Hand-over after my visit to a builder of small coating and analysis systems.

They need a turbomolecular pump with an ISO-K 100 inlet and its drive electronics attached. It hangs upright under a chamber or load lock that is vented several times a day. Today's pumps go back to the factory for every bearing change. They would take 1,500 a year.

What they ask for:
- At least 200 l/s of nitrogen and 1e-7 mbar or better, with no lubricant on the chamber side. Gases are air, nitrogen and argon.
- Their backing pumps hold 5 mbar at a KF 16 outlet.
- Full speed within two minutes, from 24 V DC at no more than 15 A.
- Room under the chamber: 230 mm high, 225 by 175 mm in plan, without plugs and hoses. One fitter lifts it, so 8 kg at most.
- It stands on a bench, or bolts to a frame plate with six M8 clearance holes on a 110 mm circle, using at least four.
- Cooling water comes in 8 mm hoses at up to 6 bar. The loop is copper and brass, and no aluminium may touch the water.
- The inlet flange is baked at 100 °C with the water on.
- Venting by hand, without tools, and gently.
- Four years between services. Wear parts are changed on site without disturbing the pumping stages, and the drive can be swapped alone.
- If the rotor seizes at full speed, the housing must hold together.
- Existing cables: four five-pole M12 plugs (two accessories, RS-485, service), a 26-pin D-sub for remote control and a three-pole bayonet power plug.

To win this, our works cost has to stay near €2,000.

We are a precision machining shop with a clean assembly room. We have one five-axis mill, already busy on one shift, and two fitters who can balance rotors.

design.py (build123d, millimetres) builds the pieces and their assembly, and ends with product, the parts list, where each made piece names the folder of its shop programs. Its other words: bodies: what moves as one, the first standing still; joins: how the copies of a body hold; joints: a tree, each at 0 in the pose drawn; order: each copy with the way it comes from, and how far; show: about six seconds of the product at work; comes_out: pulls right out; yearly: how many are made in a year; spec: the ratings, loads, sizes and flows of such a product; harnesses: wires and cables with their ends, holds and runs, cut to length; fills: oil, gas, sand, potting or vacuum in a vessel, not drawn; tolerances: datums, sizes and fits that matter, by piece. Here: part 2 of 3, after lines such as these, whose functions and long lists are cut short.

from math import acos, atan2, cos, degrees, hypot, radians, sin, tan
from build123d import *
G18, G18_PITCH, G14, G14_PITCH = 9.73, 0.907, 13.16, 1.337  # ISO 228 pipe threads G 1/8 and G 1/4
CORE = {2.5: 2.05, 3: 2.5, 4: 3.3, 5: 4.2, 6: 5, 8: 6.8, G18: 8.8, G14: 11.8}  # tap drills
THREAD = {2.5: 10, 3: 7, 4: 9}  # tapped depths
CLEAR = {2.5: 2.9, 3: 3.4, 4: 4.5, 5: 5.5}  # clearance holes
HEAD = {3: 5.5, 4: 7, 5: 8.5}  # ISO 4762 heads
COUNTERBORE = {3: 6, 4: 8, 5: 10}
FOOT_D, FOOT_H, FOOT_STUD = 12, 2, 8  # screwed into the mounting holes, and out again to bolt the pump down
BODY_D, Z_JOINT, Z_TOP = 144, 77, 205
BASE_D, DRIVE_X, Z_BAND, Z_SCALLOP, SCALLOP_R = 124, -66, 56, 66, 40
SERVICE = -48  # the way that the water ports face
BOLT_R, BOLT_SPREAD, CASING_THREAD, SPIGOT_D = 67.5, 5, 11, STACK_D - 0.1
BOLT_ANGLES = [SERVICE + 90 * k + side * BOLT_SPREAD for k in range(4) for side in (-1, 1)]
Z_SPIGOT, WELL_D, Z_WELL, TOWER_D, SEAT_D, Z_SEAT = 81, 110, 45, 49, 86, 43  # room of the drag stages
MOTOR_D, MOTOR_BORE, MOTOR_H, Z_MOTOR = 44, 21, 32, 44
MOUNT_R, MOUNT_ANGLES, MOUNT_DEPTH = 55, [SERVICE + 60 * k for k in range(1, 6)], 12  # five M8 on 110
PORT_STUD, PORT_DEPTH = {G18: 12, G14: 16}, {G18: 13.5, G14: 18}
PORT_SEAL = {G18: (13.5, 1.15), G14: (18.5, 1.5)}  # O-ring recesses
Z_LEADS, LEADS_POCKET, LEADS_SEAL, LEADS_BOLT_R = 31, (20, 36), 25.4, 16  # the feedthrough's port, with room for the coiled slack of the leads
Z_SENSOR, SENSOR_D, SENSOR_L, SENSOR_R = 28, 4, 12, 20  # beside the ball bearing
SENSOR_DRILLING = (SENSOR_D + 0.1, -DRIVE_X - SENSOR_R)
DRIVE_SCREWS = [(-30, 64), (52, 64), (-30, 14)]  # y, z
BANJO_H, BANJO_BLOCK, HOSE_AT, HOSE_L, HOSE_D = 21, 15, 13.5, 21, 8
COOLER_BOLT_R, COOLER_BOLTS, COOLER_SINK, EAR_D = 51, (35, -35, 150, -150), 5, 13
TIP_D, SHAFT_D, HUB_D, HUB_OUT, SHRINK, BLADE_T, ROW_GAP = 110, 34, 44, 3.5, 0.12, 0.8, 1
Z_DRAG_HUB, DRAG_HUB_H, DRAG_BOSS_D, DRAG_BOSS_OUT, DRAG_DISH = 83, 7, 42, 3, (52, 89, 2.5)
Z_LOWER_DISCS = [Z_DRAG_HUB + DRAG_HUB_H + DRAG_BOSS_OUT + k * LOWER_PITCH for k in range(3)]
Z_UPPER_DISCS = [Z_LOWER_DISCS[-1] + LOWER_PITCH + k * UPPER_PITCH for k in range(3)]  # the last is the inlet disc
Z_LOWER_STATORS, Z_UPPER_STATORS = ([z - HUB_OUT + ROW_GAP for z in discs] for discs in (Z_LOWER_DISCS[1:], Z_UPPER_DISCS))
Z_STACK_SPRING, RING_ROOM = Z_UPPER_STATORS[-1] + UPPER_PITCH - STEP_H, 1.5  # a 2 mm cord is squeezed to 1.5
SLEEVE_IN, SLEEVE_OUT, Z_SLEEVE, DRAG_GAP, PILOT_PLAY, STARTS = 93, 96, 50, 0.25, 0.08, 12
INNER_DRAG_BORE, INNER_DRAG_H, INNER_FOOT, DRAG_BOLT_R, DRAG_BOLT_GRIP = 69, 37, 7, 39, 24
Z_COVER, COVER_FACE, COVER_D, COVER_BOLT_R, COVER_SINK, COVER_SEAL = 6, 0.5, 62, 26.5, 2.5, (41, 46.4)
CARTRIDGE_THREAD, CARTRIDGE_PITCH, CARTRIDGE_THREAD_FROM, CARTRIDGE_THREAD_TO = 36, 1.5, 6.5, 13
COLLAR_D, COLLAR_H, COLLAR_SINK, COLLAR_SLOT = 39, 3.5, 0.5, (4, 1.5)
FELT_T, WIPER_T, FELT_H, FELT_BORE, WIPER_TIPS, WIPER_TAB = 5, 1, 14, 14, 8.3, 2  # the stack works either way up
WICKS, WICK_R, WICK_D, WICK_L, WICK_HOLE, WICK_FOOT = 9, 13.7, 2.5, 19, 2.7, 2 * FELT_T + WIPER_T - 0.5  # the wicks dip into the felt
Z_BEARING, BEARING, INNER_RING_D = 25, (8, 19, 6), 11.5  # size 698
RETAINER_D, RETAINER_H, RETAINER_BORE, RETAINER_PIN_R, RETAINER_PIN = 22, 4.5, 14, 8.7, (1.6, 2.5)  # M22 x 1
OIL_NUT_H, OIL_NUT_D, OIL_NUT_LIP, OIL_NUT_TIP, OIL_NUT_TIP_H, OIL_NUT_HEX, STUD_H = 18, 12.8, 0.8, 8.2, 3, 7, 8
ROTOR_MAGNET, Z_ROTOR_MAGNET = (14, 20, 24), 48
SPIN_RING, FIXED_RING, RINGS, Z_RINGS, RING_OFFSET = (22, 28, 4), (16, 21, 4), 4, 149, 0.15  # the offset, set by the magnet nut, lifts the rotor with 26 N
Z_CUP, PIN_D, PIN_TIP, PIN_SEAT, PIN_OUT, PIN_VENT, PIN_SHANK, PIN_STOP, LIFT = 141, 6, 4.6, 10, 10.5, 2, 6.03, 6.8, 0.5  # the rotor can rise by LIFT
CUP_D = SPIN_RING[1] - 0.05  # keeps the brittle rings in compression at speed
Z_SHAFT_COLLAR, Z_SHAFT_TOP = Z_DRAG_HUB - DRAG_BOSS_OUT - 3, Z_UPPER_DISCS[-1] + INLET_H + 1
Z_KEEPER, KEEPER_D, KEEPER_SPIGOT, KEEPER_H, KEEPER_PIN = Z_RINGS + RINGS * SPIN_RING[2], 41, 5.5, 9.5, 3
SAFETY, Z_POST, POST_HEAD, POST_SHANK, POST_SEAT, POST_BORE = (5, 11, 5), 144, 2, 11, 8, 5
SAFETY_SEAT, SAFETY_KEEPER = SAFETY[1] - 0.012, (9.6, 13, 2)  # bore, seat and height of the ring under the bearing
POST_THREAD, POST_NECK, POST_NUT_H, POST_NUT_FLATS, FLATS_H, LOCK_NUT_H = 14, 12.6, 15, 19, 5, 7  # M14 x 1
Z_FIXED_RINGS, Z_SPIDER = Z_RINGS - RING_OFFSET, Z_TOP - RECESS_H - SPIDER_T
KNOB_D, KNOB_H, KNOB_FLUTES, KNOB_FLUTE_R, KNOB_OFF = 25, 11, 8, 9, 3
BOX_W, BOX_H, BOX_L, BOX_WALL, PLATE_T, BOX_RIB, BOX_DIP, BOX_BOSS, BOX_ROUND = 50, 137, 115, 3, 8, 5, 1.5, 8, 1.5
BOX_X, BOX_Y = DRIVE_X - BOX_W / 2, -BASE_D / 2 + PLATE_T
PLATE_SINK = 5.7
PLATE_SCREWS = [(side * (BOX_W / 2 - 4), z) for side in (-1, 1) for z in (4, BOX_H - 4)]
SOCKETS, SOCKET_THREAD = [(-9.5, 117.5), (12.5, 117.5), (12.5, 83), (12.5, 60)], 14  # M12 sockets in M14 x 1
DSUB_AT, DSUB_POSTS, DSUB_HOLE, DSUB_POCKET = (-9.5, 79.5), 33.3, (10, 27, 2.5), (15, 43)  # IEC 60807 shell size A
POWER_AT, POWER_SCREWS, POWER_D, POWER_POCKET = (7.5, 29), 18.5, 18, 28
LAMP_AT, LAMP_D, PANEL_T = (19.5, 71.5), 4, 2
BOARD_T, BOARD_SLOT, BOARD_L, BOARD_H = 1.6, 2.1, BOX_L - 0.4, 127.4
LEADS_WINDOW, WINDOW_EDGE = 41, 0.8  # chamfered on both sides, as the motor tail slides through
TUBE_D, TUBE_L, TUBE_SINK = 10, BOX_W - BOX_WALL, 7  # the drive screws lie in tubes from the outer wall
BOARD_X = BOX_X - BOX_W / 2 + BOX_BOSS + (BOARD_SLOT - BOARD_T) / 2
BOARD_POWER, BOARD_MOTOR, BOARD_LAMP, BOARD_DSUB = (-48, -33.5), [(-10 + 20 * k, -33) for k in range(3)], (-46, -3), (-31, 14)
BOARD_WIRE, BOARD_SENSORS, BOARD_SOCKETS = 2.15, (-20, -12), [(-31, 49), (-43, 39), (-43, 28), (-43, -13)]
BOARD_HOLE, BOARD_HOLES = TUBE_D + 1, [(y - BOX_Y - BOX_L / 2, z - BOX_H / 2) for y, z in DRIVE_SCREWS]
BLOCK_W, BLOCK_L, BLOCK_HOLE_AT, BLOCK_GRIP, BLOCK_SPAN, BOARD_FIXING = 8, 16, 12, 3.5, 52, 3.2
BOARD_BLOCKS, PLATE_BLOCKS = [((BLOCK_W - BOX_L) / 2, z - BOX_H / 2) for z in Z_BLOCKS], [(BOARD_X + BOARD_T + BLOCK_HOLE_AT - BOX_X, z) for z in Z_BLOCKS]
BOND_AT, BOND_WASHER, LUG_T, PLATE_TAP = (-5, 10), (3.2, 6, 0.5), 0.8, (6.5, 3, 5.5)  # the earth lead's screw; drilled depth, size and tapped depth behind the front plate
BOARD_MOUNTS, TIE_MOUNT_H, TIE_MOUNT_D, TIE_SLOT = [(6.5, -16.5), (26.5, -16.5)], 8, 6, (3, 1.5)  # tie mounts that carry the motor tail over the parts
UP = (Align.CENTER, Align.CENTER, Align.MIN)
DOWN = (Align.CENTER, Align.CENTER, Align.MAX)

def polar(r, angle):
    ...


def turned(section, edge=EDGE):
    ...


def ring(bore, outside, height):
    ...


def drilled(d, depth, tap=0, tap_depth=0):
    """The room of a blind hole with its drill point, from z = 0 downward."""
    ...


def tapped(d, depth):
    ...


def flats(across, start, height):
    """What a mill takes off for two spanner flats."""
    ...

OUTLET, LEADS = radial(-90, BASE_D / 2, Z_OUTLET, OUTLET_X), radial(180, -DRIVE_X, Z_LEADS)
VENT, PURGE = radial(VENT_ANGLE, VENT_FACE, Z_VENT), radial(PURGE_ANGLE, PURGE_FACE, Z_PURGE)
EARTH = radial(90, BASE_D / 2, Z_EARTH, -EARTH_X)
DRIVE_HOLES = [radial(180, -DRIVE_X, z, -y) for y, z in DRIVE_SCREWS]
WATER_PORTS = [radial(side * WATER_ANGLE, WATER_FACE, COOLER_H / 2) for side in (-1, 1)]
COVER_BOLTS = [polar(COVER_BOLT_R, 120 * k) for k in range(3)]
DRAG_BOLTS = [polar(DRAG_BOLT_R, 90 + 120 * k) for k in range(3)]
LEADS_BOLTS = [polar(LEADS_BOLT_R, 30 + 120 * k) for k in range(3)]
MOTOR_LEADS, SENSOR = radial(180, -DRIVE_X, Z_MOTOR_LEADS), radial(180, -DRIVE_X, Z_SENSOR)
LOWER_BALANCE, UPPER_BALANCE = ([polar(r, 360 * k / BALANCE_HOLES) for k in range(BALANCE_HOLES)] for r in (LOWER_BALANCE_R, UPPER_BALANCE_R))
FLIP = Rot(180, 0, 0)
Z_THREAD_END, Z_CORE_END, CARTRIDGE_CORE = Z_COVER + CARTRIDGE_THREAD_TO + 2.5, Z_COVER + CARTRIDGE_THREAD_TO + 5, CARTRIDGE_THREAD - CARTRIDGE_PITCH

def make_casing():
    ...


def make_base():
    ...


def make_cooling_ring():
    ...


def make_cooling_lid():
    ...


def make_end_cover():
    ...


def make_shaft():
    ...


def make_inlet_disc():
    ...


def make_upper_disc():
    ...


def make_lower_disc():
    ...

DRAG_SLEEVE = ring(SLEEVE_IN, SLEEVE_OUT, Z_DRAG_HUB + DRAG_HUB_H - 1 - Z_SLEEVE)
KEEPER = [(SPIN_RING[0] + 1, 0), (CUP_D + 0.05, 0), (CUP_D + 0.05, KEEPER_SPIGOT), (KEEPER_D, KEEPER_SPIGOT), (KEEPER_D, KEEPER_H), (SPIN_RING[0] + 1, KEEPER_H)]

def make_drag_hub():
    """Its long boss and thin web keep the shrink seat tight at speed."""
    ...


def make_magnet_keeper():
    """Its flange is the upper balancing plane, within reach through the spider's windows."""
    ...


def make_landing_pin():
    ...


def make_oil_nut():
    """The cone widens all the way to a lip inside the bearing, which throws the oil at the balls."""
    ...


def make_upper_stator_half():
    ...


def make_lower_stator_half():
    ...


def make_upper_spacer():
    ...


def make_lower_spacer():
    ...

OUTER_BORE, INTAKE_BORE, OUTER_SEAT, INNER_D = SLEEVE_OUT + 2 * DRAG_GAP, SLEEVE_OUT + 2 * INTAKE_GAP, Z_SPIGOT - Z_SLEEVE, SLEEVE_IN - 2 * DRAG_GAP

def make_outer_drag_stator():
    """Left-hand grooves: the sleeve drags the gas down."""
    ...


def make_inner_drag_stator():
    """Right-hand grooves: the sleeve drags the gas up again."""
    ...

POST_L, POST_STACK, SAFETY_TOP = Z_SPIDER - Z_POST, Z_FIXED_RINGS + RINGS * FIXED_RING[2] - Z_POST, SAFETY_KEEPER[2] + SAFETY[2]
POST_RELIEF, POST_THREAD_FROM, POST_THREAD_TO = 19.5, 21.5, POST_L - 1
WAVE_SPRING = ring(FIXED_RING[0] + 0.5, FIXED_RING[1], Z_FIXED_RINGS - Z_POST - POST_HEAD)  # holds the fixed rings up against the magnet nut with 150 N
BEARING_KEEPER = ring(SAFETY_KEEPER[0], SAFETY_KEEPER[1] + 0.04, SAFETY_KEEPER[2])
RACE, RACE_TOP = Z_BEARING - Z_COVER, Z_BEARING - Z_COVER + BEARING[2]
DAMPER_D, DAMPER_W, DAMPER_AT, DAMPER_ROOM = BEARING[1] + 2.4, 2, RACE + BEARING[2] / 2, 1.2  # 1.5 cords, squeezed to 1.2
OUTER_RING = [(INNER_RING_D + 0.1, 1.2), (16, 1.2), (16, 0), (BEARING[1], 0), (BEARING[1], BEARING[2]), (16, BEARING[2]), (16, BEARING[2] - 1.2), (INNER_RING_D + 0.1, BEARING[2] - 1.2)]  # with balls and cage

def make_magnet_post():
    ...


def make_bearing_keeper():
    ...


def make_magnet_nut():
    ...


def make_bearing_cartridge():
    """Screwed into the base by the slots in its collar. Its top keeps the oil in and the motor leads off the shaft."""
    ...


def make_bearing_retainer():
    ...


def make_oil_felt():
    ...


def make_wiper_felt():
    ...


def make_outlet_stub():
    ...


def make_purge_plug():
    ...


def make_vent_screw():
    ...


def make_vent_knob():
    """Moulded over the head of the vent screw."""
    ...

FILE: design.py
# ---------------------------------------------------------------- drive
def case_section():
    with BuildSketch() as s:
        with Locations((0, BOX_H / 2)):
            RectangleRounded(BOX_W, BOX_H, BOX_ROUND)
            with GridLocations(0, BOX_H, 1, 2):
                Rectangle(BOX_W - 2 * BOX_RIB, 2 * BOX_DIP, mode=Mode.SUBTRACT)
            Rectangle(BOX_W - 2 * BOX_WALL, BOX_H - 2 * (BOX_DIP + BOX_WALL), mode=Mode.SUBTRACT)
            with GridLocations(BOX_W - BOX_BOSS - 2, BOX_H - BOX_BOSS - 2, 2, 2):
                Rectangle(BOX_BOSS - 2, BOX_BOSS - 2)
        with Locations((BOX_BOSS + BOARD_SLOT + 1 - BOX_W / 2, BOX_H / 2)):  # ribs that guide the board
            with GridLocations(0, BOX_H - BOX_BOSS - 4, 1, 2):
                Rectangle(2, BOX_BOSS - 4)
        fillet([v for v in s.vertices() if abs(v.X) < BOX_W / 2 - BOX_ROUND - 0.1], 0.4)
    return s.sketch


def make_drive_case():
    """Along z from its rear end; +x is the side that lies on the base."""
    with BuildPart() as p:
        extrude(case_section(), BOX_L)
        add([end * tapped(2.5, THREAD[2.5]) for x, y in PLATE_SCREWS for end in (Pos(x, y, BOX_L), Pos(x, y) * FLIP)], mode=Mode.SUBTRACT)
        for d, side, places in ((CLEAR[4], 1, DRIVE_SCREWS), (LEADS_WINDOW, 1, [(0, Z_LEADS)]), (TUBE_D + 0.1, -1, DRIVE_SCREWS)):
            with Locations(*[Pos(side * BOX_W / 2, z, BOX_L + BOX_Y - y) * Rot(0, side * 90, 0) for y, z in places]):
                Cylinder(d / 2, BOX_WALL, align=DOWN, mode=Mode.SUBTRACT)
        chamfer([edge for edge in p.edges().filter_by(GeomType.CIRCLE) if abs(edge.radius - LEADS_WINDOW / 2) < 0.01], WINDOW_EDGE)
    return p.part


SCREW_TUBE = [(CLEAR[4], 0), (TUBE_D, 0), (TUBE_D, TUBE_L), (COUNTERBORE[4], TUBE_L), (COUNTERBORE[4], TUBE_L - TUBE_SINK), (CLEAR[4], TUBE_L - TUBE_SINK)]


def make_screw_tube():
    return turned(SCREW_TUBE)


def make_rear_plate():
    """Its outer face is z = 0."""
    with BuildPart() as p:
        Box(BOX_W, BOX_H, PLATE_T, align=(Align.CENTER, Align.MIN, Align.MAX))
        with Locations(*PLATE_SCREWS):
            CounterSinkHole(CLEAR[2.5] / 2, PLATE_SINK / 2, counter_sink_angle=90)
    return p.part


DSUB_SCREWS = [(DSUB_AT[0], DSUB_AT[1] + side * DSUB_POSTS / 2) for side in (-1, 1)]
POWER_BOLTS = [(POWER_AT[0] + a * POWER_SCREWS / 2, POWER_AT[1] + b * POWER_SCREWS / 2) for a in (-1, 1) for b in (-1, 1)]


def flange_pockets():
    with BuildSketch() as s:  # behind the front plate
        with Locations(DSUB_AT):
            RectangleRounded(*DSUB_POCKET, 3.5)
        with Locations(POWER_AT):
            RectangleRounded(POWER_POCKET, POWER_POCKET, 3.5)
    return s.sketch


def make_front_plate():
    with BuildPart() as p:
        add(make_rear_plate())
        for d, places in ((SOCKET_THREAD, SOCKETS), (POWER_D + 0.5, [POWER_AT]), (LAMP_D, [LAMP_AT]), (CLEAR[3], DSUB_SCREWS + POWER_BOLTS)):
            with Locations(*places):
                Hole(d / 2)
        with BuildSketch(), Locations(DSUB_AT):
            RectangleRounded(*DSUB_HOLE)
        extrude(amount=-PLATE_T, mode=Mode.SUBTRACT)
        extrude(Pos(0, 0, -PANEL_T) * flange_pockets(), -PLATE_T, mode=Mode.SUBTRACT)
        add([Pos(x, y, -PLATE_T) * FLIP * drilled(CORE[3], *PLATE_TAP) for x, y in (*PLATE_BLOCKS, BOND_AT)], mode=Mode.SUBTRACT)
    return p.part


def make_drive_board():
    with BuildPart() as p:
        Box(BOARD_L, BOARD_H, BOARD_T, align=UP)
        for d, places in ((BOARD_WIRE, BOARD_MOTOR), (BOARD_HOLE, BOARD_HOLES), (BOARD_FIXING, BOARD_BLOCKS + BOARD_MOUNTS)):
            with Locations(*places):
                Hole(d / 2)
    return p.part


# ---------------------------------------------------------------- bought parts
def hexagon(across, start, height):
    with BuildPart() as p:
        with BuildSketch(Plane.XY.offset(start)):
            RegularPolygon(across / 2, 6, major_radius=False, rotation=30)
        extrude(amount=height)
    return p.part


def cap_screw(d, length):
    with BuildPart() as p:
        add(turned([(0, -length), (d, -length), (d, 0), (HEAD[d], 0), (HEAD[d], d), (0, d)]))
        add(hexagon(0.8 * d, 0.45 * d, d), mode=Mode.SUBTRACT)
    return p.part


def make_plate_screw():
    with BuildPart() as p:
        add(turned([(0, -16), (2.5, -16), (2.5, -1.55), (5.6, 0), (0, 0)], 0))
        add(hexagon(1.5, -1.1, 2), mode=Mode.SUBTRACT)
    return p.part


def make_cover_screw():
    with BuildPart() as p:
        add(turned([(0, -10), (4, -10), (4, 0), (7.6, 0), (7.6, 0.35), (3.2, 2.2, 3.5), (0, 2.2)], 0))
        add(hexagon(2.5, 0.7, 2), mode=Mode.SUBTRACT)
    return p.part


def make_balance_screw():
    with BuildPart() as p:
        add(turned([(0, -3), (3, -3), (3, 0), (0, 0)]))
        add(hexagon(1.5, -1.2, 2), mode=Mode.SUBTRACT)
    return p.part


def make_lock_nut():
    return hexagon(21, 0, LOCK_NUT_H) & turned([(POST_THREAD, 0), (21, 0), (24.4, 1.3), (24.4, LOCK_NUT_H - 1.3), (21, LOCK_NUT_H), (POST_THREAD, LOCK_NUT_H)], 0)


def make_foot():
    return turned([(0, -FOOT_H), (FOOT_D - 1.4, -FOOT_H), (FOOT_D, 0), (8, 0), (8, FOOT_STUD), (0, FOOT_STUD)], 0)


def o_ring(bore, cord):
    return Torus((bore + cord) / 2, cord / 2)


def make_water_fitting():
    """Banjo bolt and swivel body; the hose goes in along -x."""
    with BuildPart() as p:
        with Locations((0, 0, HOSE_AT)):
            Box(BANJO_BLOCK, BANJO_BLOCK, BANJO_BLOCK)
            Sphere(0.7 * BANJO_BLOCK, mode=Mode.INTERSECT)
        add(turned([(0, -6), (G18, -6), (G18, 0), (14, 0), (14, HOSE_AT), (0, HOSE_AT)]))
        add(Pos(0, 0, BANJO_H) * (hexagon(14, 0, 5.5) & turned([(0, 0), (18, 0), (18, 4.4), (13.6, 5.5), (0, 5.5)], 0)))
        with Locations(Pos(0, 0, HOSE_AT) * Rot(0, 90, 0)):
            add(turned([(0, 0), (12, 0), (12, 9.5), (14.5, 9.5), (14.5, 18.5), (13.8, 18.8), (14.5, 19.1), (14.5, HOSE_L), (0, HOSE_L)]))
            Cylinder(HOSE_D / 2, HOSE_L, align=UP, mode=Mode.SUBTRACT)
        Cylinder(3.25, 2 * HOSE_AT + 6, mode=Mode.SUBTRACT)
    return p.part


def make_release_collar():
    return Part() + Pos(HOSE_L, 0, HOSE_AT) * Rot(0, 90, 0) * turned([(HOSE_D, 0), (11, 0), (11, 1), (15, 1), (15, 3), (HOSE_D, 3)])


def socket_key():
    return Pos(0, 5.25, -7) * Box(2, 2, 4, align=UP, mode=Mode.PRIVATE)


def make_socket_shell():
    """IEC 61076-2-101: the plug's M12 x 1 nose screws in round the insert."""
    with BuildPart() as p:
        add(turned([(10.5, -7), (SOCKET_THREAD, -7), (SOCKET_THREAD, 0), (17.5, 0), (17.5, 2.5), (14.5, 2.5), (14.5, 6), (13.5, 6), (13.5, 10), (12, 10), (12, 2), (10.5, 2)]))
        add([Rot(0, 0, 90) * room for room in flats(16, 0, 2.5)], mode=Mode.SUBTRACT)
        add(socket_key())
    return p.part


SOCKET_PINS = [*[polar(2.5, 45 + 90 * k) for k in range(4)], (0, 0)]


def make_socket_insert():
    with BuildPart() as p:
        add(turned([(0, -10), (7, -10), (7, -7), (10.5, -7), (10.5, 2), (8.2, 2), (8.2, 10.5), (0, 10.5)], 0))
        add(socket_key(), mode=Mode.SUBTRACT)
        with Locations(*[(x, y, 10.5) for x, y in SOCKET_PINS]):
            Hole(0.6, 6)
    return p.part


def d_shape(w, h, r):
    with BuildSketch() as s:
        Trapezoid(h, w, 80, rotation=90)
        fillet(s.vertices(), r)
    return s.sketch


def make_dsub_shell():
    """The face of its flange is z = 0."""
    with BuildPart() as p:
        with BuildSketch():
            RectangleRounded(12.5, 39.2, 2)
        extrude(amount=-4)
        extrude(d_shape(8.4, 25.6, 2), 6.2)
        extrude(d_shape(7.2, 24.2, 1.5), 7, both=True, mode=Mode.SUBTRACT)
        with GridLocations(0, DSUB_POSTS, 1, 2):
            Hole(1.5)
    return p.part


DSUB_PINS = [(2 * row, 2.29 * ((count - 1) / 2 - k) + shift) for row, count, shift in ((1, 9, 0.57), (0, 9, -0.57), (-1, 8, -0.57)) for k in range(count)]
DSUB_CUP_END = 9  # solder cups


def make_dsub_insert():
    with BuildPart() as p:
        extrude(d_shape(7.2, 24.2, 1.5), 6.4, both=True)
        with Locations(*[(x, y, 6.4) for x, y in DSUB_PINS]):
            Hole(0.55, 4)
        with Locations(*DSUB_PINS):
            Cylinder(0.55, DSUB_CUP_END, align=DOWN)
    return p.part


def make_jack_post():
    with BuildPart() as p:
        add(hexagon(4.75, 0, 4.5))
        Cylinder(1.5, 6, align=DOWN)
        with Locations((0, 0, 4.5)):
            Hole(1.3, 4)
    return p.part


def make_power_shell():
    """The face of its flange is z = 0."""
    with BuildPart() as p:
        with BuildSketch():
            RectangleRounded(25, 25, 3)
            with GridLocations(POWER_SCREWS, POWER_SCREWS, 2, 2):
                Circle(1.5, mode=Mode.SUBTRACT)
        extrude(amount=-4)
        add(turned([(0, 0), (POWER_D, 0), (POWER_D, 6), (15.5, 6), (15.5, 18), (0, 18)]))
        with Locations(*[Rot(0, 0, 60 + 120 * k) * Pos(7, 0, 14.5) * Rot(0, 90, 0) for k in range(3)]):
            Cylinder(1, 2, align=UP)
        Hole(6.4)
    return p.part


POWER_PINS, POWER_CUP_END = [polar(3, 30 + 120 * k) for k in range(3)], 9  # solder cups


def make_power_insert():
    with BuildPart() as p:
        Cylinder(6.4, 12)
        with Locations(*[(x, y, -POWER_CUP_END) for x, y in POWER_PINS]):
            Cylinder(0.8, 24, align=UP)
    return p.part


LEAD_PINS, LEAD_PIN_END = [polar(4.4, 90 + 360 * k / 7) for k in range(-1, 6)], 9  # three phases, then two thermistors
LEADS_FLANGE, SHROUD, SHROUD_BORE, PLUG_END = (39, 3), (17, 11), 13, 22  # M17 x 1


def make_feedthrough():
    with BuildPart() as p:
        spigot = LEADS_POCKET[0] - 0.2
        add(turned([(0, -4), (spigot, -4), (spigot, 0), (LEADS_FLANGE[0], 0), LEADS_FLANGE, (SHROUD[0], LEADS_FLANGE[1]), SHROUD,
                    (SHROUD_BORE, SHROUD[1]), (SHROUD_BORE, LEADS_FLANGE[1]), (0, LEADS_FLANGE[1])]))
        with Locations(*LEADS_BOLTS):
            Hole(CLEAR[3] / 2)
        with Locations(*LEAD_PINS):
            Cylinder(0.8, 2 * LEAD_PIN_END)
    return p.part


def make_motor_plug():
    with BuildPart() as p:
        add(turned([(0, 4), (SHROUD_BORE - 0.2, 4), (SHROUD_BORE - 0.2, SHROUD[1]), SHROUD, (SHROUD[0], 5), (21, 5), (21, 15), (15, 15), (15, PLUG_END), (0, PLUG_END)]))
        with Locations(*LEAD_PINS):
            Cylinder(0.8, LEAD_PIN_END + 1, align=UP, mode=Mode.SUBTRACT)
    return p.part


def make_board_block():
    """It stands on the board; the screw into the front plate goes through it toward -x."""
    with BuildPart() as p:
        Box(BLOCK_W, BLOCK_W, BLOCK_L, align=UP)
        add(FLIP * drilled(CORE[3], *PLATE_TAP), mode=Mode.SUBTRACT)
        with Locations(Pos(BLOCK_W / 2, 0, BLOCK_HOLE_AT) * Rot(0, 90, 0)):
            CounterBoreHole(CLEAR[3] / 2, COUNTERBORE[3] / 2, BLOCK_W - BLOCK_GRIP)
    return p.part


def make_tie_mount():
    """Its split barb snaps through the board. The bundle lies along x on the bridge, and the tie goes under it."""
    neck, barb, under = BOARD_FIXING - 0.5, BOARD_FIXING + 0.8, -BOARD_T - 0.2
    with BuildPart() as p:
        add(turned([(0, under - 2.5), (1.4, under - 2.5), (barb, under), (neck, under), (neck, 0), (TIE_MOUNT_D, 0), (TIE_MOUNT_D, TIE_MOUNT_H), (0, TIE_MOUNT_H)], 0))
        Box(1, TIE_MOUNT_D, TIE_MOUNT_H, align=DOWN, mode=Mode.SUBTRACT)
        with Locations((0, 0, TIE_MOUNT_H - 1.2)):
            Box(TIE_SLOT[0], TIE_MOUNT_D, TIE_SLOT[1], align=DOWN, mode=Mode.SUBTRACT)
    return p.part


def up(z=0, angle=0):
    return Pos(0, 0, FOOT_H + z) * Rot(0, 0, angle)


def panel(x, y, out=0):
    return up() * Pos(BOX_X + x, -BASE_D / 2 - out, y) * Rot(90, 0, 0)


REAR = up() * Pos(BOX_X, BOX_Y + BOX_L + PLATE_T) * Rot(0, 0, 180) * Rot(90, 0, 0)
BOARD = up(BOX_H / 2) * Pos(BOARD_X, BOX_Y + BOX_L / 2) * Location(Plane.YZ)
FITTINGS = [up(0, SERVICE) * place * Rot(0, 0, turn) for place, turn in zip(WATER_PORTS, (180, 0))]
PROBE = up() * SENSOR * Pos(0, 0, SENSOR_L - SENSOR_DRILLING[1])
LEADS_PORT, POWER_INLET, BOND = up() * LEADS, panel(*POWER_AT, -PANEL_T), panel(*BOND_AT, -PLATE_T) * FLIP
# Their number and places are found when the rotor is balanced.
BALANCE_SCREWS = [*[up(Z_SHAFT_COLLAR) * Pos(*at) * FLIP for at in LOWER_BALANCE[::4]], *[up(Z_KEEPER + KEEPER_H) * Pos(*at) for at in UPPER_BALANCE[::4]]]

if __name__ == "__main__":
    upper_disc, lower_disc, upper_half, lower_half = make_upper_disc(), make_lower_disc(), make_upper_stator_half(), make_lower_stator_half()
    upper_spacer, lower_spacer, felt, plate_screw = make_upper_spacer(), make_lower_spacer(), make_oil_felt(), make_plate_screw()
    spin_ring, fixed_ring = turned(ring(*SPIN_RING)), turned(ring(*FIXED_RING))
    assembly = Compound(children=[
        up() * make_base(),  # Base-1
        up(Z_JOINT) * make_casing(),  # Casing-1
        up(Z_JOINT + RING_ROOM / 2) * o_ring(120, 2),  # Casing O-ring-1
        *[up(Z_SCALLOP, a) * Pos(BOLT_R, 0) * FLIP * cap_screw(5, 20) for a in BOLT_ANGLES],  # Casing screw
        up(Z_BEARING) * make_shaft(),  # Shaft-1
        up(Z_DRAG_HUB) * make_drag_hub(),  # Drag hub-1
        up(Z_SLEEVE) * turned(DRAG_SLEEVE),  # Drag sleeve-1
        *[up(z) * lower_disc for z in Z_LOWER_DISCS],  # Lower disc
        *[up(z) * upper_disc for z in Z_UPPER_DISCS[:2]],  # Upper disc
        up(Z_UPPER_DISCS[2]) * make_inlet_disc(),  # Inlet disc-1
        up(Z_ROTOR_MAGNET) * turned(ring(*ROTOR_MAGNET)),  # Motor magnet-1
        *[up(Z_RINGS + k * SPIN_RING[2]) * spin_ring for k in range(RINGS)],  # Turning magnet ring
        up(Z_KEEPER) * make_magnet_keeper(),  # Magnet keeper-1
        *[place * make_balance_screw() for place in BALANCE_SCREWS],  # Balance screw
        up(Z_CUP) * make_landing_pin(),  # Landing pin-1
        up(Z_BEARING) * make_oil_nut(),  # Oil nut-1
        up(Z_BEARING) * turned(ring(BEARING[0], INNER_RING_D, BEARING[2])),  # Bearing inner ring-1
        up(Z_BEARING) * turned(OUTER_RING),  # Bearing outer ring-1
        up(Z_BEARING + BEARING[2] / 2) * o_ring(18.5, 1.5),  # Radial damping ring-1
        up(Z_BEARING + BEARING[2] + DAMPER_ROOM / 2) * o_ring(16, 1.5),  # Axial damping ring-1
        up(Z_COVER) * make_bearing_cartridge(),  # Bearing cartridge-1
        up(Z_BEARING - RETAINER_H) * make_bearing_retainer(),  # Bearing retainer-1
        *[up(Z_COVER + WICK_FOOT, 360 * k / WICKS) * Pos(WICK_R, 0) * Cylinder(WICK_D / 2, WICK_L, align=UP) for k in range(WICKS)],  # Wick rod
        *[up(Z_COVER + z) * felt for z in (0, FELT_T + WIPER_T)],  # Oil felt
        up(Z_COVER + FELT_T) * make_wiper_felt(),  # Wiper felt-1
        up() * make_end_cover(),  # End cover-1
        up(Z_COVER - RING_ROOM / 2) * o_ring(41, 2),  # Cover O-ring-1
        *[up(COVER_FACE + COVER_SINK) * Pos(x, y) * FLIP * make_cover_screw() for x, y in COVER_BOLTS],  # Cover screw
        up(Z_MOTOR) * turned(ring(MOTOR_BORE, MOTOR_D - 0.06, MOTOR_H)),  # Motor stator-1
        up(Z_SEAT) * make_inner_drag_stator(),  # Inner drag stator-1
        *[up(Z_SEAT + DRAG_BOLT_GRIP) * Pos(x, y) * cap_screw(3, 30) for x, y in DRAG_BOLTS],  # Drag stator screw
        up(Z_SLEEVE) * make_outer_drag_stator(),  # Outer drag stator-1
        *[up(z, a) * lower_half for z in Z_LOWER_STATORS for a in (0, 180)],  # Lower stator half
        *[up(z, a) * upper_half for z in Z_UPPER_STATORS for a in (0, 180)],  # Upper stator half
        *[up(z) * lower_spacer for z in Z_LOWER_STATORS],  # Lower spacer
        *[up(z) * upper_spacer for z in Z_UPPER_STATORS],  # Upper spacer
        up(Z_STACK_SPRING + RING_ROOM / 2) * o_ring(115, 2),  # Stack spring ring-1
        up(Z_POST) * make_magnet_post(),  # Magnet post-1
        up(Z_POST + POST_HEAD) * turned(WAVE_SPRING, 0),  # Wave spring-1
        *[up(Z_FIXED_RINGS + k * FIXED_RING[2]) * fixed_ring for k in range(RINGS)],  # Fixed magnet ring
        up(Z_POST + POST_STACK) * make_magnet_nut(),  # Magnet nut-1
        up(Z_POST + POST_STACK + POST_NUT_H) * make_lock_nut(),  # Lock nut-1
        up(Z_POST + SAFETY_KEEPER[2]) * turned(ring(*SAFETY)),  # Safety bearing-1
        up(Z_POST) * make_bearing_keeper(),  # Bearing keeper-1
        up() * OUTLET * Rot(0, 0, -30) * make_outlet_stub(),  # Outlet stub-1
        LEADS_PORT * make_feedthrough(),  # Feedthrough-1
        LEADS_PORT * Pos(0, 0, -RING_ROOM / 2) * o_ring(20, 2),  # Feedthrough O-ring-1
        *[LEADS_PORT * Pos(x, y, LEADS_FLANGE[1]) * cap_screw(3, 8) for x, y in LEADS_BOLTS],  # Feedthrough screw
        LEADS_PORT * make_motor_plug(),  # Motor plug-1
        PROBE * Cylinder(SENSOR_D / 2, SENSOR_L, align=DOWN),  # Bearing sensor-1
        up() * OUTLET * Pos(0, 0, -PORT_SEAL[G14][1] / 2) * o_ring(14, 2),  # Outlet O-ring-1
        up() * PURGE * make_purge_plug(),  # Purge plug-1
        up() * VENT * make_vent_screw(),  # Vent screw-1
        up() * VENT * Pos(0, 0, KNOB_OFF) * make_vent_knob(),  # Vent knob-1
        *[up() * place * Pos(0, 0, -PORT_SEAL[G18][1] / 2) * o_ring(10, 1.5) for place in (PURGE, VENT)],  # Small port O-ring
        up(0, SERVICE) * make_cooling_ring(),  # Cooling ring-1
        up(0, SERVICE) * make_cooling_lid(),  # Cooling lid-1
        *[up(COOLER_SINK, SERVICE + a) * Pos(COOLER_BOLT_R, 0) * FLIP * cap_screw(4, 20) for a in COOLER_BOLTS],  # Cooler screw
        *[place * make_water_fitting() for place in FITTINGS],  # Water fitting
        *[place * make_release_collar() for place in FITTINGS],  # Release collar
        up() * EARTH * turned(ring(4.3, 9, 0.8), 0),  # Earth washer-1
        up() * EARTH * Pos(0, 0, 0.8) * cap_screw(4, 8),  # Earth screw-1
        *[up(0, a) * Pos(MOUNT_R, 0) * make_foot() for a in MOUNT_ANGLES],  # Foot
        panel(0, 0, -PLATE_T - BOX_L) * make_drive_case(),  # Drive case-1
        *[up() * place * Pos(0, 0, BOX_WALL) * make_screw_tube() for place in DRIVE_HOLES],  # Screw tube
        *[up() * place * Pos(0, 0, BOX_W - TUBE_SINK) * cap_screw(4, 50) for place in DRIVE_HOLES],  # Drive screw
        BOARD * make_drive_board(),  # Drive board-1
        panel(0, 0) * make_front_plate(),  # Front plate-1
        REAR * make_rear_plate(),  # Rear plate-1
        *[face * Pos(x, y, -0.05) * plate_screw for face in (panel(0, 0), REAR) for x, y in PLATE_SCREWS],  # Plate screw
        *[panel(*at) * make_socket_shell() for at in SOCKETS],  # Socket shell
        *[panel(*at) * make_socket_insert() for at in SOCKETS],  # Socket insert
        panel(*DSUB_AT, -PANEL_T) * make_dsub_shell(),  # D-sub shell-1
        panel(*DSUB_AT, -PANEL_T) * make_dsub_insert(),  # D-sub insert-1
        *[panel(*at) * make_jack_post() for at in DSUB_SCREWS],  # Jack post
        POWER_INLET * make_power_shell(),  # Power inlet shell-1
        POWER_INLET * make_power_insert(),  # Power inlet insert-1
        *[panel(*at) * cap_screw(3, 6) for at in POWER_BOLTS],  # Inlet screw
        panel(*LAMP_AT) * turned([(0, -10), (LAMP_D - 0.1, -10), (LAMP_D - 0.1, 0), (5.5, 0), (5, 0.6), (0, 0.6)], 0),  # Status lamp-1
        *[BOARD * Pos(*at, BOARD_T) * make_board_block() for at in BOARD_BLOCKS],  # Board block
        *[panel(*at, -PLATE_T - BLOCK_GRIP) * FLIP * cap_screw(3, 8) for at in PLATE_BLOCKS],  # Block screw
        *[BOARD * Pos(*at) * FLIP * cap_screw(3, 6) for at in BOARD_BLOCKS],  # Board screw
        *[BOARD * Pos(*at, BOARD_T) * make_tie_mount() for at in BOARD_MOUNTS],  # Tie mount

        BOND * turned(ring(*BOND_WASHER), 0),  # Panel earth washer-1
        BOND * Pos(0, 0, BOND_WASHER[2] + LUG_T) * cap_screw(3, 6),  # Panel earth screw-1
    ])


def made(name, material, finish, **more):
    return {name: {"folder": name.lower().replace(" ", "_"), "material": material, "finish": finish, **more}}


def bought(name, what, finish=None, **more):
    return {name: {"bought": what, **({"finish": finish} if finish else {}), **more}}


def thread(male, d, pitch, start, end, at=(0, 0)):
    return {"male": male, "d": d, "pitch": pitch, "from": [*at, start], "to": [*at, end]}


def limits(*features):
    """ISO 286 bands of round faces, each as (diameter, height, band)."""
    return {"features": [{"at": [0, 0, z], "d": d, "size": band} for d, z, band in features]}


def copies(name, count):
    return [f"{name}-{k + 1}" for k in range(count)]


def put(way, *names, travel=60):
    return {"put": list(names), "from": list(way), "travel": travel}


def spot(place, x=0, y=0, z=0):
    return list((place * Pos(x, y, z)).position)


def way(place, z=1):
    return list(Plane(place).z_dir * z)


ABOVE, BELOW, FRONT, BACK, LEFT, RIGHT = [0, 0, 1], [0, 0, -1], [0, -1, 0], [0, 1, 0], [-1, 0, 0], [1, 0, 0]
AL, HARD_AL, SHEET_AL, STAINLESS, FKM = "aluminium 6061-T6", "aluminium 7075-T6", "aluminium 5052-H32", "stainless steel 303", "rubber FKM"
M12, DSUB, POWER = "M12 panel socket, 5 poles, M14 x 1 mounting, potted AWG24 leads", "D-sub HD26 socket, solder cups", "bayonet power inlet, 3 poles, 24 V 16 A, solder cups"
MOTOR = "frameless brushless motor 24 V 300 W: potted stator 44 x 21 x 32 with 10k NTC and PTFE leads, sleeved two-pole SmCo rotor 20 x 14 x 24"
BANJO = "swivel push-in banjo fitting G 1/8 for 8 mm hose, with seal"
SPINDLE_BEARING = "hybrid precision ball bearing 8 x 19 x 6, open, ceramic balls, for 90,000 rpm in oil"
DISCS = ["Drag hub-1", *copies("Lower disc", 3), *copies("Upper disc", 2), "Inlet disc-1"]
STATORS = [*copies("Lower stator half", 4), *copies("Upper stator half", 6)]
SPACERS = [*copies("Lower spacer", 2), *copies("Upper spacer", 3)]
BACKING_SIDE = ["Motor stator-1", "Motor magnet-1", "Bearing sensor-1", "Feedthrough-1", "Bearing cartridge-1", "Bearing retainer-1", "Bearing inner ring-1", "Bearing outer ring-1", "Oil nut-1",
                *copies("Oil felt", 2), "Wiper felt-1", *copies("Wick rod", WICKS), "End cover-1", "Outlet stub-1"]  # behind the last drag stage, at 0.01 to 5 mbar

# ---------------------------------------------------------------- wiring
AMPS, AUX_AMPS, SIGNAL_AMPS = 12.5, 2, 0.01  # 300 W at 24 V; the fuse of the sockets' 24 V
PHASES = [("U", "red"), ("V", "yellow"), ("W", "blue")]
THERMISTORS = [("TMOT", "white"), ("GND", "grey"), ("TBRG", "violet"), ("GND", "black")]
WIRED = "Tie mount-1"  # the last step of the module


def terminals(copy, by, place, pins, z, out):
    """Leads or solder cups of a bought unit; pins gives the place of each that is used."""
    middle = [(min(v) + max(v)) / 2 for v in zip(*pins.values())]
    return {"on": copy, "by": by, "at": spot(place, *middle, z), "out": out, "pins": {str(n): spot(place, *at, z) for n, at in pins.items()}}


def on_board(ref, **more):
    return {"board": "Drive board-1", "ref": ref, **more}


def over(u, v, height):
    return spot(BOARD, u, v, BOARD_T + height)


def panel_lead(name, unit, plug, route, size, cores):
    """It goes into the front plate with its unit, and is plugged once the board is on. cores: (net, the unit's pin, colour, amps) for each pin of the header."""
    return {"name": name, "after": unit["on"], "ends": {"unit": unit, "plug": {**plug, "after": WIRED}}, "runs": [["unit", *route, "plug"]],
            "wires": [[net, f"plug.{k}", f"unit.{pin}", f"{size} {colour}", amps] for k, (net, pin, colour, amps) in enumerate(cores, 1)]}


def socket_lead(k, name, route, cores, **more):
    """It is crimped and housed beforehand: the plug passes the socket's tapped hole."""
    unit = terminals(f"Socket insert-{k + 1}", "lead", panel(*SOCKETS[k]), {pin: SOCKET_PINS[pin - 1] for _, pin, _, _ in cores}, -10, BACK)
    return panel_lead(name, unit, on_board(f"J{k + 7}", **more), route, "AWG24", cores)


def accessory(output):
    return [("AUX", 1, "brown", AUX_AMPS), (output, 4, "black", 0.2), ("GND", 3, "blue", AUX_AMPS)]


# In vacuum: the units' own PTFE leads, without sleeves or ties that would trap gas. A dab of vacuum epoxy in the drilling keeps them off the cartridge.
# They are soldered to the feedthrough outside the port and washed; their slack then lies in the port as a coil.
STATOR_LEADS = {1: (-19.2, -2.2), 2: (-19.2, 0), 3: (-19.2, 2.2), 4: (-18, 3.8), 5: (-18, -3.8)}
MOTOR_LOOP = [spot(LEADS_PORT, *polar(7, 240 - 60 * k), 2 * k - 27) for k in range(7)]
PROBE_COIL = [spot(LEADS_PORT, *polar(8, 60 * k - 30), k / 2 - 32) for k in range(6)]
PUMP_LEADS = {
    "name": "Pump leads", "after": "Motor stator-1",
    "ends": {"motor": terminals("Motor stator-1", "lead", up(Z_MOTOR), STATOR_LEADS, 0, BELOW), "probe": terminals("Bearing sensor-1", "lead", PROBE, {1: (-0.6, 0), 2: (0.6, 0)}, 0, LEFT),
             "pins": terminals("Feedthrough-1", "solder", LEADS_PORT, dict(enumerate(LEAD_PINS, 1)), -LEAD_PIN_END, RIGHT)},
    "holds": {"dab": {"by": "glue", "on": "Base-1", "at": spot(up() * MOTOR_LEADS, 0, -1.5, -LEADS_POCKET[1] - 2), "along": LEFT}},
    "runs": [["motor", 16, "dab", 76, *MOTOR_LOOP, "pins"], ["probe", 75, *PROBE_COIL, "pins"]],
    "wires": [*[[net, f"motor.{k}", f"pins.{k}", f"AWG16 PTFE {colour}", AMPS] for k, (net, colour) in enumerate(PHASES, 1)],
              *[[net, start, f"pins.{k}", f"AWG28 PTFE {colour}", SIGNAL_AMPS] for k, (start, (net, colour)) in enumerate(zip(("motor.4", "motor.5", "probe.1", "probe.2"), THERMISTORS), 4)]]}

# The tail's loop lets the drive be held 60 off the base while the plug's nut is turned; the ties keep that pull off the solder joints.
MOTOR_TAIL = {
    "name": "Motor tail", "after": WIRED,
    "ends": {**{net: on_board(f"J{k}") for k, (net, _) in enumerate(PHASES, 2)}, "sensors": on_board("J5"),
             "plug": {"on": "Feedthrough-1", "drawn": "Motor plug-1", "by": "M17 7", "at": spot(LEADS_PORT, z=PLUG_END), "out": LEFT}},
    "holds": {**{f"tie{k}": {"tie": f"Tie mount-{k}", "at": over(*at, TIE_MOUNT_H + bundle / 2), "along": BACK} for k, (at, bundle) in enumerate(zip(BOARD_MOUNTS, (4.6, 7)), 1)},
              "cuff": {"at": over(20, -55, 11), "along": [0, -3, 1]}},
    "runs": [["sensors", 36, "tie1", 20.2, "tie2"], ["U", 34, "tie1"], ["V", 33, "tie2"], ["W", 48, over(24, -33, 13), over(17, -25, 15), "tie2"],
             {"via": ["tie2", 70, over(41, -22, 12), over(47, -36, 12), over(41, -51, 12), "cuff"], "cover": "braid"}, ["cuff", 38, over(3, -45, 8), "plug"]],
    "wires": [*[[net, f"{net}.1", f"plug.{k}", f"1.5 mm2 silicone {colour}", AMPS] for k, (net, colour) in enumerate(PHASES, 1)],
              *[[net, f"sensors.{k}", f"plug.{k + 3}", f"AWG26 silicone {colour}", SIGNAL_AMPS] for k, (net, colour) in enumerate(THERMISTORS, 1)]]}

# Inlet and D-sub get their leads before they are fitted, with a shrink sleeve on each cup. The earth lug lies on a serrated washer.
SUPPLY_LEADS = {
    "name": "Supply", "after": "Power inlet insert-1",
    "ends": {"inlet": terminals("Power inlet insert-1", "solder", POWER_INLET, {1: POWER_PINS[2], 2: POWER_PINS[1]}, -POWER_CUP_END, BACK), "block": on_board("J1", after=WIRED)},
    "runs": [["inlet", 40, over(-48, -52, 14), "block"]],
    "wires": [["VIN", "inlet.1", "block.1", "1.5 mm2 silicone red", AMPS], ["GND", "inlet.2", "block.2", "1.5 mm2 silicone black", AMPS]]}
EARTH_LEAD = {
    "name": "Earth", "after": "Panel earth screw-1",
    "ends": {"inlet": terminals("Power inlet insert-1", "solder", POWER_INLET, {3: POWER_PINS[0]}, -POWER_CUP_END, BACK),
             "lug": {"on": "Panel earth screw-1", "by": "ring M3", "at": spot(BOND, z=BOND_WASHER[2]), "out": RIGHT, "row": BACK}},
    "runs": [["inlet", 45, over(-42, -48, 31), "lug"]], "wires": [["PE", "inlet.3", "lug.1", "1.5 mm2 silicone green-yellow"]]}

BUS = [("BUSA", 1, "brown", 0.06), ("AUX", 2, "white", AUX_AMPS), ("GND", 3, "blue", AUX_AMPS), ("BUSB", 4, "black", 0.06)]
SOCKET_LEADS = [socket_lead(0, "Accessory 1", [42, over(-39, 49, 20)], accessory("OUT1"), keyed="white housing and header"),
                socket_lead(1, "Accessory 2", [36], accessory("OUT2"), keyed="red housing and header"),
                socket_lead(2, "RS-485", [38], BUS), socket_lead(3, "Service bus", [32], BUS)]
REMOTE = [("AUX", 1, "red", AUX_AMPS), ("BUSA", 24, "white", 0.06), ("BUSB", 25, "brown", 0.06), ("WELL1", 18, "green", 0.1), ("WELL2", 19, "yellow", 0.1), ("FAST1", 16, "grey", 0.1),
          ("FAST2", 17, "orange", 0.1), ("RUN", 4, "blue", SIGNAL_AMPS), ("CHAIN", 3, "violet", SIGNAL_AMPS), ("GND", 26, "black", AUX_AMPS)]
REMOTE_LEAD = panel_lead("Remote", terminals("D-sub insert-1", "solder", panel(*DSUB_AT, -PANEL_T), {pin: DSUB_PINS[pin - 1] for _, pin, _, _ in REMOTE}, -DSUB_CUP_END, BACK),
                         on_board("J11"), [44, over(-38, 13, 21)], "AWG26", REMOTE)
LAMP_LEAD = panel_lead("Lamp", terminals("Status lamp-1", "lead", panel(*LAMP_AT), {1: (0, 1), 2: (0, -1)}, -10, BACK), on_board("J12", fitted_in_place=True),
                       [38, over(-48, 6, 22)], "AWG26", [("GLOW", 1, "red", SIGNAL_AMPS), ("GND", 2, "black", SIGNAL_AMPS)])

product = {
    "name": "Turbomolecular drag pump, DN 100 ISO-K",
    "yearly": 1500,
    "pieces": {
        **made("Base", AL, "aluminium", threads=[thread(False, CARTRIDGE_THREAD, CARTRIDGE_PITCH, Z_COVER + COLLAR_H, Z_THREAD_END)]), **made("End cover", AL, "aluminium"),
        **made("Casing", AL, "aluminium"),  # bright as turned
        **made("Shaft", STAINLESS, "stainless steel", threads=[thread(True, 6, 1, -STUD_H, -1.5)]),
        **made("Inlet disc", HARD_AL, "aluminium"), **made("Upper disc", HARD_AL, "aluminium"), **made("Lower disc", HARD_AL, "aluminium"),
        **made("Drag hub", HARD_AL, "aluminium"),
        # At speed the sleeve grows 0.033 in radius and the hub's rim 0.037, so the bond stays in compression.
        **bought("Drag sleeve", "hoop-wound tube of high-modulus carbon fibre (200 GPa) 96 x 93 x 39, ground", "black plastic", grams=27),
        **made("Magnet keeper", HARD_AL, "aluminium"), **made("Bearing keeper", HARD_AL, "aluminium"), **made("Landing pin", "stainless steel 420", "stainless steel"),
        **made("Oil nut", STAINLESS, "stainless steel", threads=[thread(False, 6, 1, 0, -STUD_H - 1)]),
        **made("Upper stator half", SHEET_AL, "aluminium"), **made("Lower stator half", SHEET_AL, "aluminium"),
        **made("Upper spacer", AL, "aluminium"), **made("Lower spacer", AL, "aluminium"),
        **made("Outer drag stator", AL, "aluminium"), **made("Inner drag stator", AL, "aluminium"),
        **made("Magnet post", STAINLESS, "stainless steel", threads=[thread(True, POST_THREAD, 1, POST_THREAD_FROM, POST_THREAD_TO)]),
        **made("Magnet nut", AL, "aluminium", threads=[thread(False, POST_THREAD, 1, 0, POST_NUT_H)]),
        **made("Bearing cartridge", AL, "aluminium", threads=[thread(False, RETAINER_D, 1, FELT_H, RACE - 1.5), thread(True, CARTRIDGE_THREAD, CARTRIDGE_PITCH, CARTRIDGE_THREAD_FROM, CARTRIDGE_THREAD_TO)]),
        **made("Bearing retainer", STAINLESS, "stainless steel", threads=[thread(True, RETAINER_D, 1, 0, RETAINER_H)]),
        **made("Oil felt", "felt", "white felt"), **made("Wiper felt", "felt", "white felt"),
        **made("Outlet stub", STAINLESS, "stainless steel", threads=[thread(True, G14, G14_PITCH, -PORT_STUD[G14], -2.5)]),
        **made("Purge plug", STAINLESS, "stainless steel", threads=[thread(True, G18, G18_PITCH, -PORT_STUD[G18], -2.5)]),
        **made("Vent screw", STAINLESS, "stainless steel", threads=[thread(True, G18, G18_PITCH, -PORT_STUD[G18], -2.5)]),
        **made("Vent knob", "PA6-GF30", "black plastic"),
        **made("Cooling ring", "brass CW617N", "brass"), **made("Cooling lid", "brass C260", "brass"),
        **made("Drive case", "aluminium 6063-T6", "anodised aluminium"), **made("Front plate", AL, "anodised aluminium"), **made("Rear plate", AL, "anodised aluminium"),
        **made("Drive board", "FR4", "green"), **made("Screw tube", AL, "aluminium"),
        **bought("Motor stator", MOTOR, "black plastic", grams=260), **bought("Motor magnet", MOTOR, "stainless steel", grams=32),  # sold as a pair, fitted apart, no bearings
        **bought("Turning magnet ring", "SmCo ring magnet 28 x 22 x 4, ground to h5 outside", "nickel", grams=8),
        **bought("Fixed magnet ring", "SmCo ring magnet 21 x 16 x 4", "nickel", grams=5),  # both stacks are magnetised along the axis, like poles facing
        **bought("Wave spring", "multi-turn wave spring 21 x 16.5 of nickel alloy, 5 long free, 70 N/mm", "stainless steel", grams=1.5), **bought("Lock nut", "ISO4035 M14x1", "stainless steel"),
        **bought("Bearing inner ring", SPINDLE_BEARING, "stainless steel", grams=2), **bought("Bearing outer ring", SPINDLE_BEARING, "stainless steel", grams=4),
        **bought("Safety bearing", "stainless ball bearing 5 x 11 x 5, open, ceramic balls, dry for vacuum", "stainless steel", grams=1.5),
        **bought("Balance screw", "ISO4026 M3x3", "stainless steel"),
        **bought("Bearing sensor", "10k NTC probe 4 x 12, PTFE leads", "stainless steel", grams=1),
        **bought("Wick rod", "sintered polyethylene wick 2.5 x 19", "white plastic", material="HDPE", grams=0.06),
        **bought("Casing O-ring", "ORING 120x2", material=FKM), **bought("Stack spring ring", "ORING 115x2", material=FKM), **bought("Cover O-ring", "ORING 41x2", material=FKM),
        **bought("Radial damping ring", "ORING 18.5x1.5", material=FKM), **bought("Axial damping ring", "ORING 16x1.5", material=FKM),
        **bought("Outlet O-ring", "ORING 14x2", material=FKM), **bought("Feedthrough O-ring", "ORING 20x2", material=FKM), **bought("Small port O-ring", "ORING 10x1.5", material=FKM),
        **bought("Casing screw", "ISO4762 M5x20", "stainless steel"),  # grade A4-80, for the 2000 N m of a seized rotor
        **bought("Cover screw", "ISO7380 M4x10", "stainless steel"), **bought("Feedthrough screw", "ISO4762 M3x8", "stainless steel"),
        **bought("Drag stator screw", "ISO4762 M3x30", "stainless steel"), **bought("Cooler screw", "ISO4762 M4x20", "stainless steel"),
        **bought("Drive screw", "ISO4762 M4x50", "stainless steel"), **bought("Plate screw", "ISO10642 M2.5x16", "stainless steel"),
        **bought("Inlet screw", "ISO4762 M3x6", "stainless steel"), **bought("Earth screw", "ISO4762 M4x8", "stainless steel"),
        **bought("Earth washer", "ISO7089 M4", "stainless steel"),
        **bought("Foot", "rubber foot 12 x 2 on an M8 stud", "black rubber", grams=3, threads=[thread(True, 8, 1.25, 0, FOOT_STUD)]),
        **bought("Feedthrough", "glass-sealed flange feedthrough, 7 pins 14 A, solder cups, M17 shroud", "stainless steel", grams=35, threads=[thread(True, SHROUD[0], 1, LEADS_FLANGE[1], SHROUD[1])]),
        **bought("Motor plug", "M17 power cable socket, 7 poles 14 A", "black plastic", grams=12, threads=[thread(False, SHROUD[0], 1, 5, SHROUD[1])]),
        **bought("Water fitting", BANJO, "nickel", material="brass", grams=35, threads=[thread(True, G18, G18_PITCH, -6, 0)]),
        **bought("Release collar", BANJO, "light grey plastic", grams=1),
        **bought("Socket shell", M12, "nickel", grams=9, threads=[thread(True, SOCKET_THREAD, 1, -7, 0), thread(False, 12, 1, 2, 10)]), **bought("Socket insert", M12, "black plastic", grams=2),
        **bought("D-sub shell", DSUB, "nickel", grams=7, threads=[thread(False, 3, 0.5, 0, -4, (0, side * DSUB_POSTS / 2)) for side in (-1, 1)]),
        **bought("D-sub insert", DSUB, "black plastic", grams=3),
        **bought("Jack post", "D-sub jack post M3", "nickel", grams=1, threads=[thread(True, 3, 0.5, 0, -6)]),
        **bought("Power inlet shell", POWER, "nickel", grams=20, threads=[thread(False, 3, 0.5, 0, -4, (x - POWER_AT[0], y - POWER_AT[1])) for x, y in POWER_BOLTS]),
        **bought("Power inlet insert", POWER, "black plastic", grams=4),
        **bought("Status lamp", "panel LED for a 4 mm hole, green, 20 mA, AWG26 leads", "grey plastic", grams=0.5),
        **bought("Board block", "PCB mounting block 8 x 8 x 16, M3", "nickel", material="brass", grams=7, threads=[thread(False, 3, 0.5, 0, PLATE_TAP[2])]),
        **bought("Block screw", "ISO4762 M3x8", "stainless steel"), **bought("Board screw", "ISO4762 M3x6", "stainless steel"),
        **bought("Tie mount", "push-in cable tie mount, 8 high, for a 3.2 hole in a 1.6 board", "white plastic", material="PA6", grams=0.3),
        **bought("Panel earth screw", "ISO4762 M3x6", "stainless steel"), **bought("Panel earth washer", "serrated lock washer DIN 6798 A 3.2", "stainless steel", grams=0.1),
    },
    "bodies": {
        "housing": ["Base-1"],
        "rotor": ["Shaft-1", *DISCS, "Drag sleeve-1", "Motor magnet-1", *copies("Turning magnet ring", RINGS), "Magnet keeper-1", "Landing pin-1", "Oil nut-1", "Bearing inner ring-1",
                  *copies("Balance screw", 4)],
        "vent": ["Vent screw-1", "Vent knob-1"],
    },
    "joins": [
        *[[disc, "Shaft-1", "press"] for disc in DISCS],  # stacked in a fixture at 120 C; the shaft, from liquid nitrogen, goes through all in one stroke with 0.05 of play
        ["Drag sleeve-1", "Drag hub-1", "glue"], ["Motor magnet-1", "Shaft-1", "glue"],
        *[[name, "Shaft-1", "press"] for name in copies("Turning magnet ring", RINGS)], ["Magnet keeper-1", "Shaft-1", "press"], ["Landing pin-1", "Shaft-1", "press"], ["Motor stator-1", "Base-1", "glue"],
        ["Magnet post-1", "Casing-1", "press"], ["Safety bearing-1", "Magnet post-1", "press"], ["Bearing keeper-1", "Magnet post-1", "press"],
        ["Vent knob-1", "Vent screw-1", "overmould"], ["Cooling lid-1", "Cooling ring-1", "solder"],
        *[[screw, seat, "glue"] for screw, seat in zip(copies("Balance screw", 4), ["Shaft-1"] * 2 + ["Magnet keeper-1"] * 2)],  # locked with a drop of vacuum epoxy
        ["Bearing sensor-1", "Base-1", "glue"], ["Status lamp-1", "Front plate-1", "glue"], *[[name, "Drive board-1", "snap"] for name in copies("Tie mount", 2)],
    ],
    "tolerances": {  # these fits stay tight at speed and when hot, and the pilots centre the drag gaps
        "Shaft": limits((SHAFT_D + SHRINK, Z_UPPER_DISCS[0] - Z_BEARING, "h5"), (CUP_D, Z_KEEPER - Z_BEARING, "H6")),
        "Magnet keeper": limits((KEEPER[1][0], KEEPER_SPIGOT / 2, "js7")),
        "Magnet post": limits((POST_SHANK + 0.04, POST_L + POST_SEAT / 2, "js7"), (SAFETY_KEEPER[1], SAFETY_KEEPER[2] / 2, "H7")),
        "Bearing keeper": limits((BEARING_KEEPER[1][0], SAFETY_KEEPER[2] / 2, "js7")),
        "Base": limits((WELL_D, Z_JOINT, "H7"), (SEAT_D, (Z_SEAT + Z_WELL) / 2, "H7")),
        "Outer drag stator": limits((WELL_D - PILOT_PLAY, OUTER_SEAT - 2, "h6")),
        "Inner drag stator": limits((SEAT_D - PILOT_PLAY, INNER_FOOT / 2, "h6"), (INNER_D, INNER_DRAG_H / 2, "js7")),
    },
    "joints": [
        # The ball bearing carries the rotor's foot, and the magnet rings centre its top without touching
        {"name": "spin", "type": "hinge", "on": "housing", "moves": "rotor", "at": spot(up(Z_BEARING + 3)), "axis": ABOVE},
        # One turn vents the pump; fourteen take the screw out.
        {"name": "vent", "type": "screw", "on": "housing", "moves": "vent", "at": spot(up() * VENT), "axis": way(VENT), "pitch": G18_PITCH, "range": [0, 14 * 360], "comes_out": True},
    ],
    "harnesses": [PUMP_LEADS, MOTOR_TAIL, SUPPLY_LEADS, EARTH_LEAD, *SOCKET_LEADS, REMOTE_LEAD, LAMP_LEAD],
    "order": [
        put(ABOVE, "Base-1"), put(LEFT, "Bearing sensor-1"), put(ABOVE, "Motor stator-1"),  # their leads are drawn out of the port, and soldered to the feedthrough outside
        put(LEFT, "Feedthrough O-ring-1"), put(LEFT, "Feedthrough-1"), put(LEFT, *copies("Feedthrough screw", 3)),
        put(ABOVE, "Inner drag stator-1"), put(ABOVE, *copies("Drag stator screw", 3)), put(ABOVE, "Outer drag stator-1"),
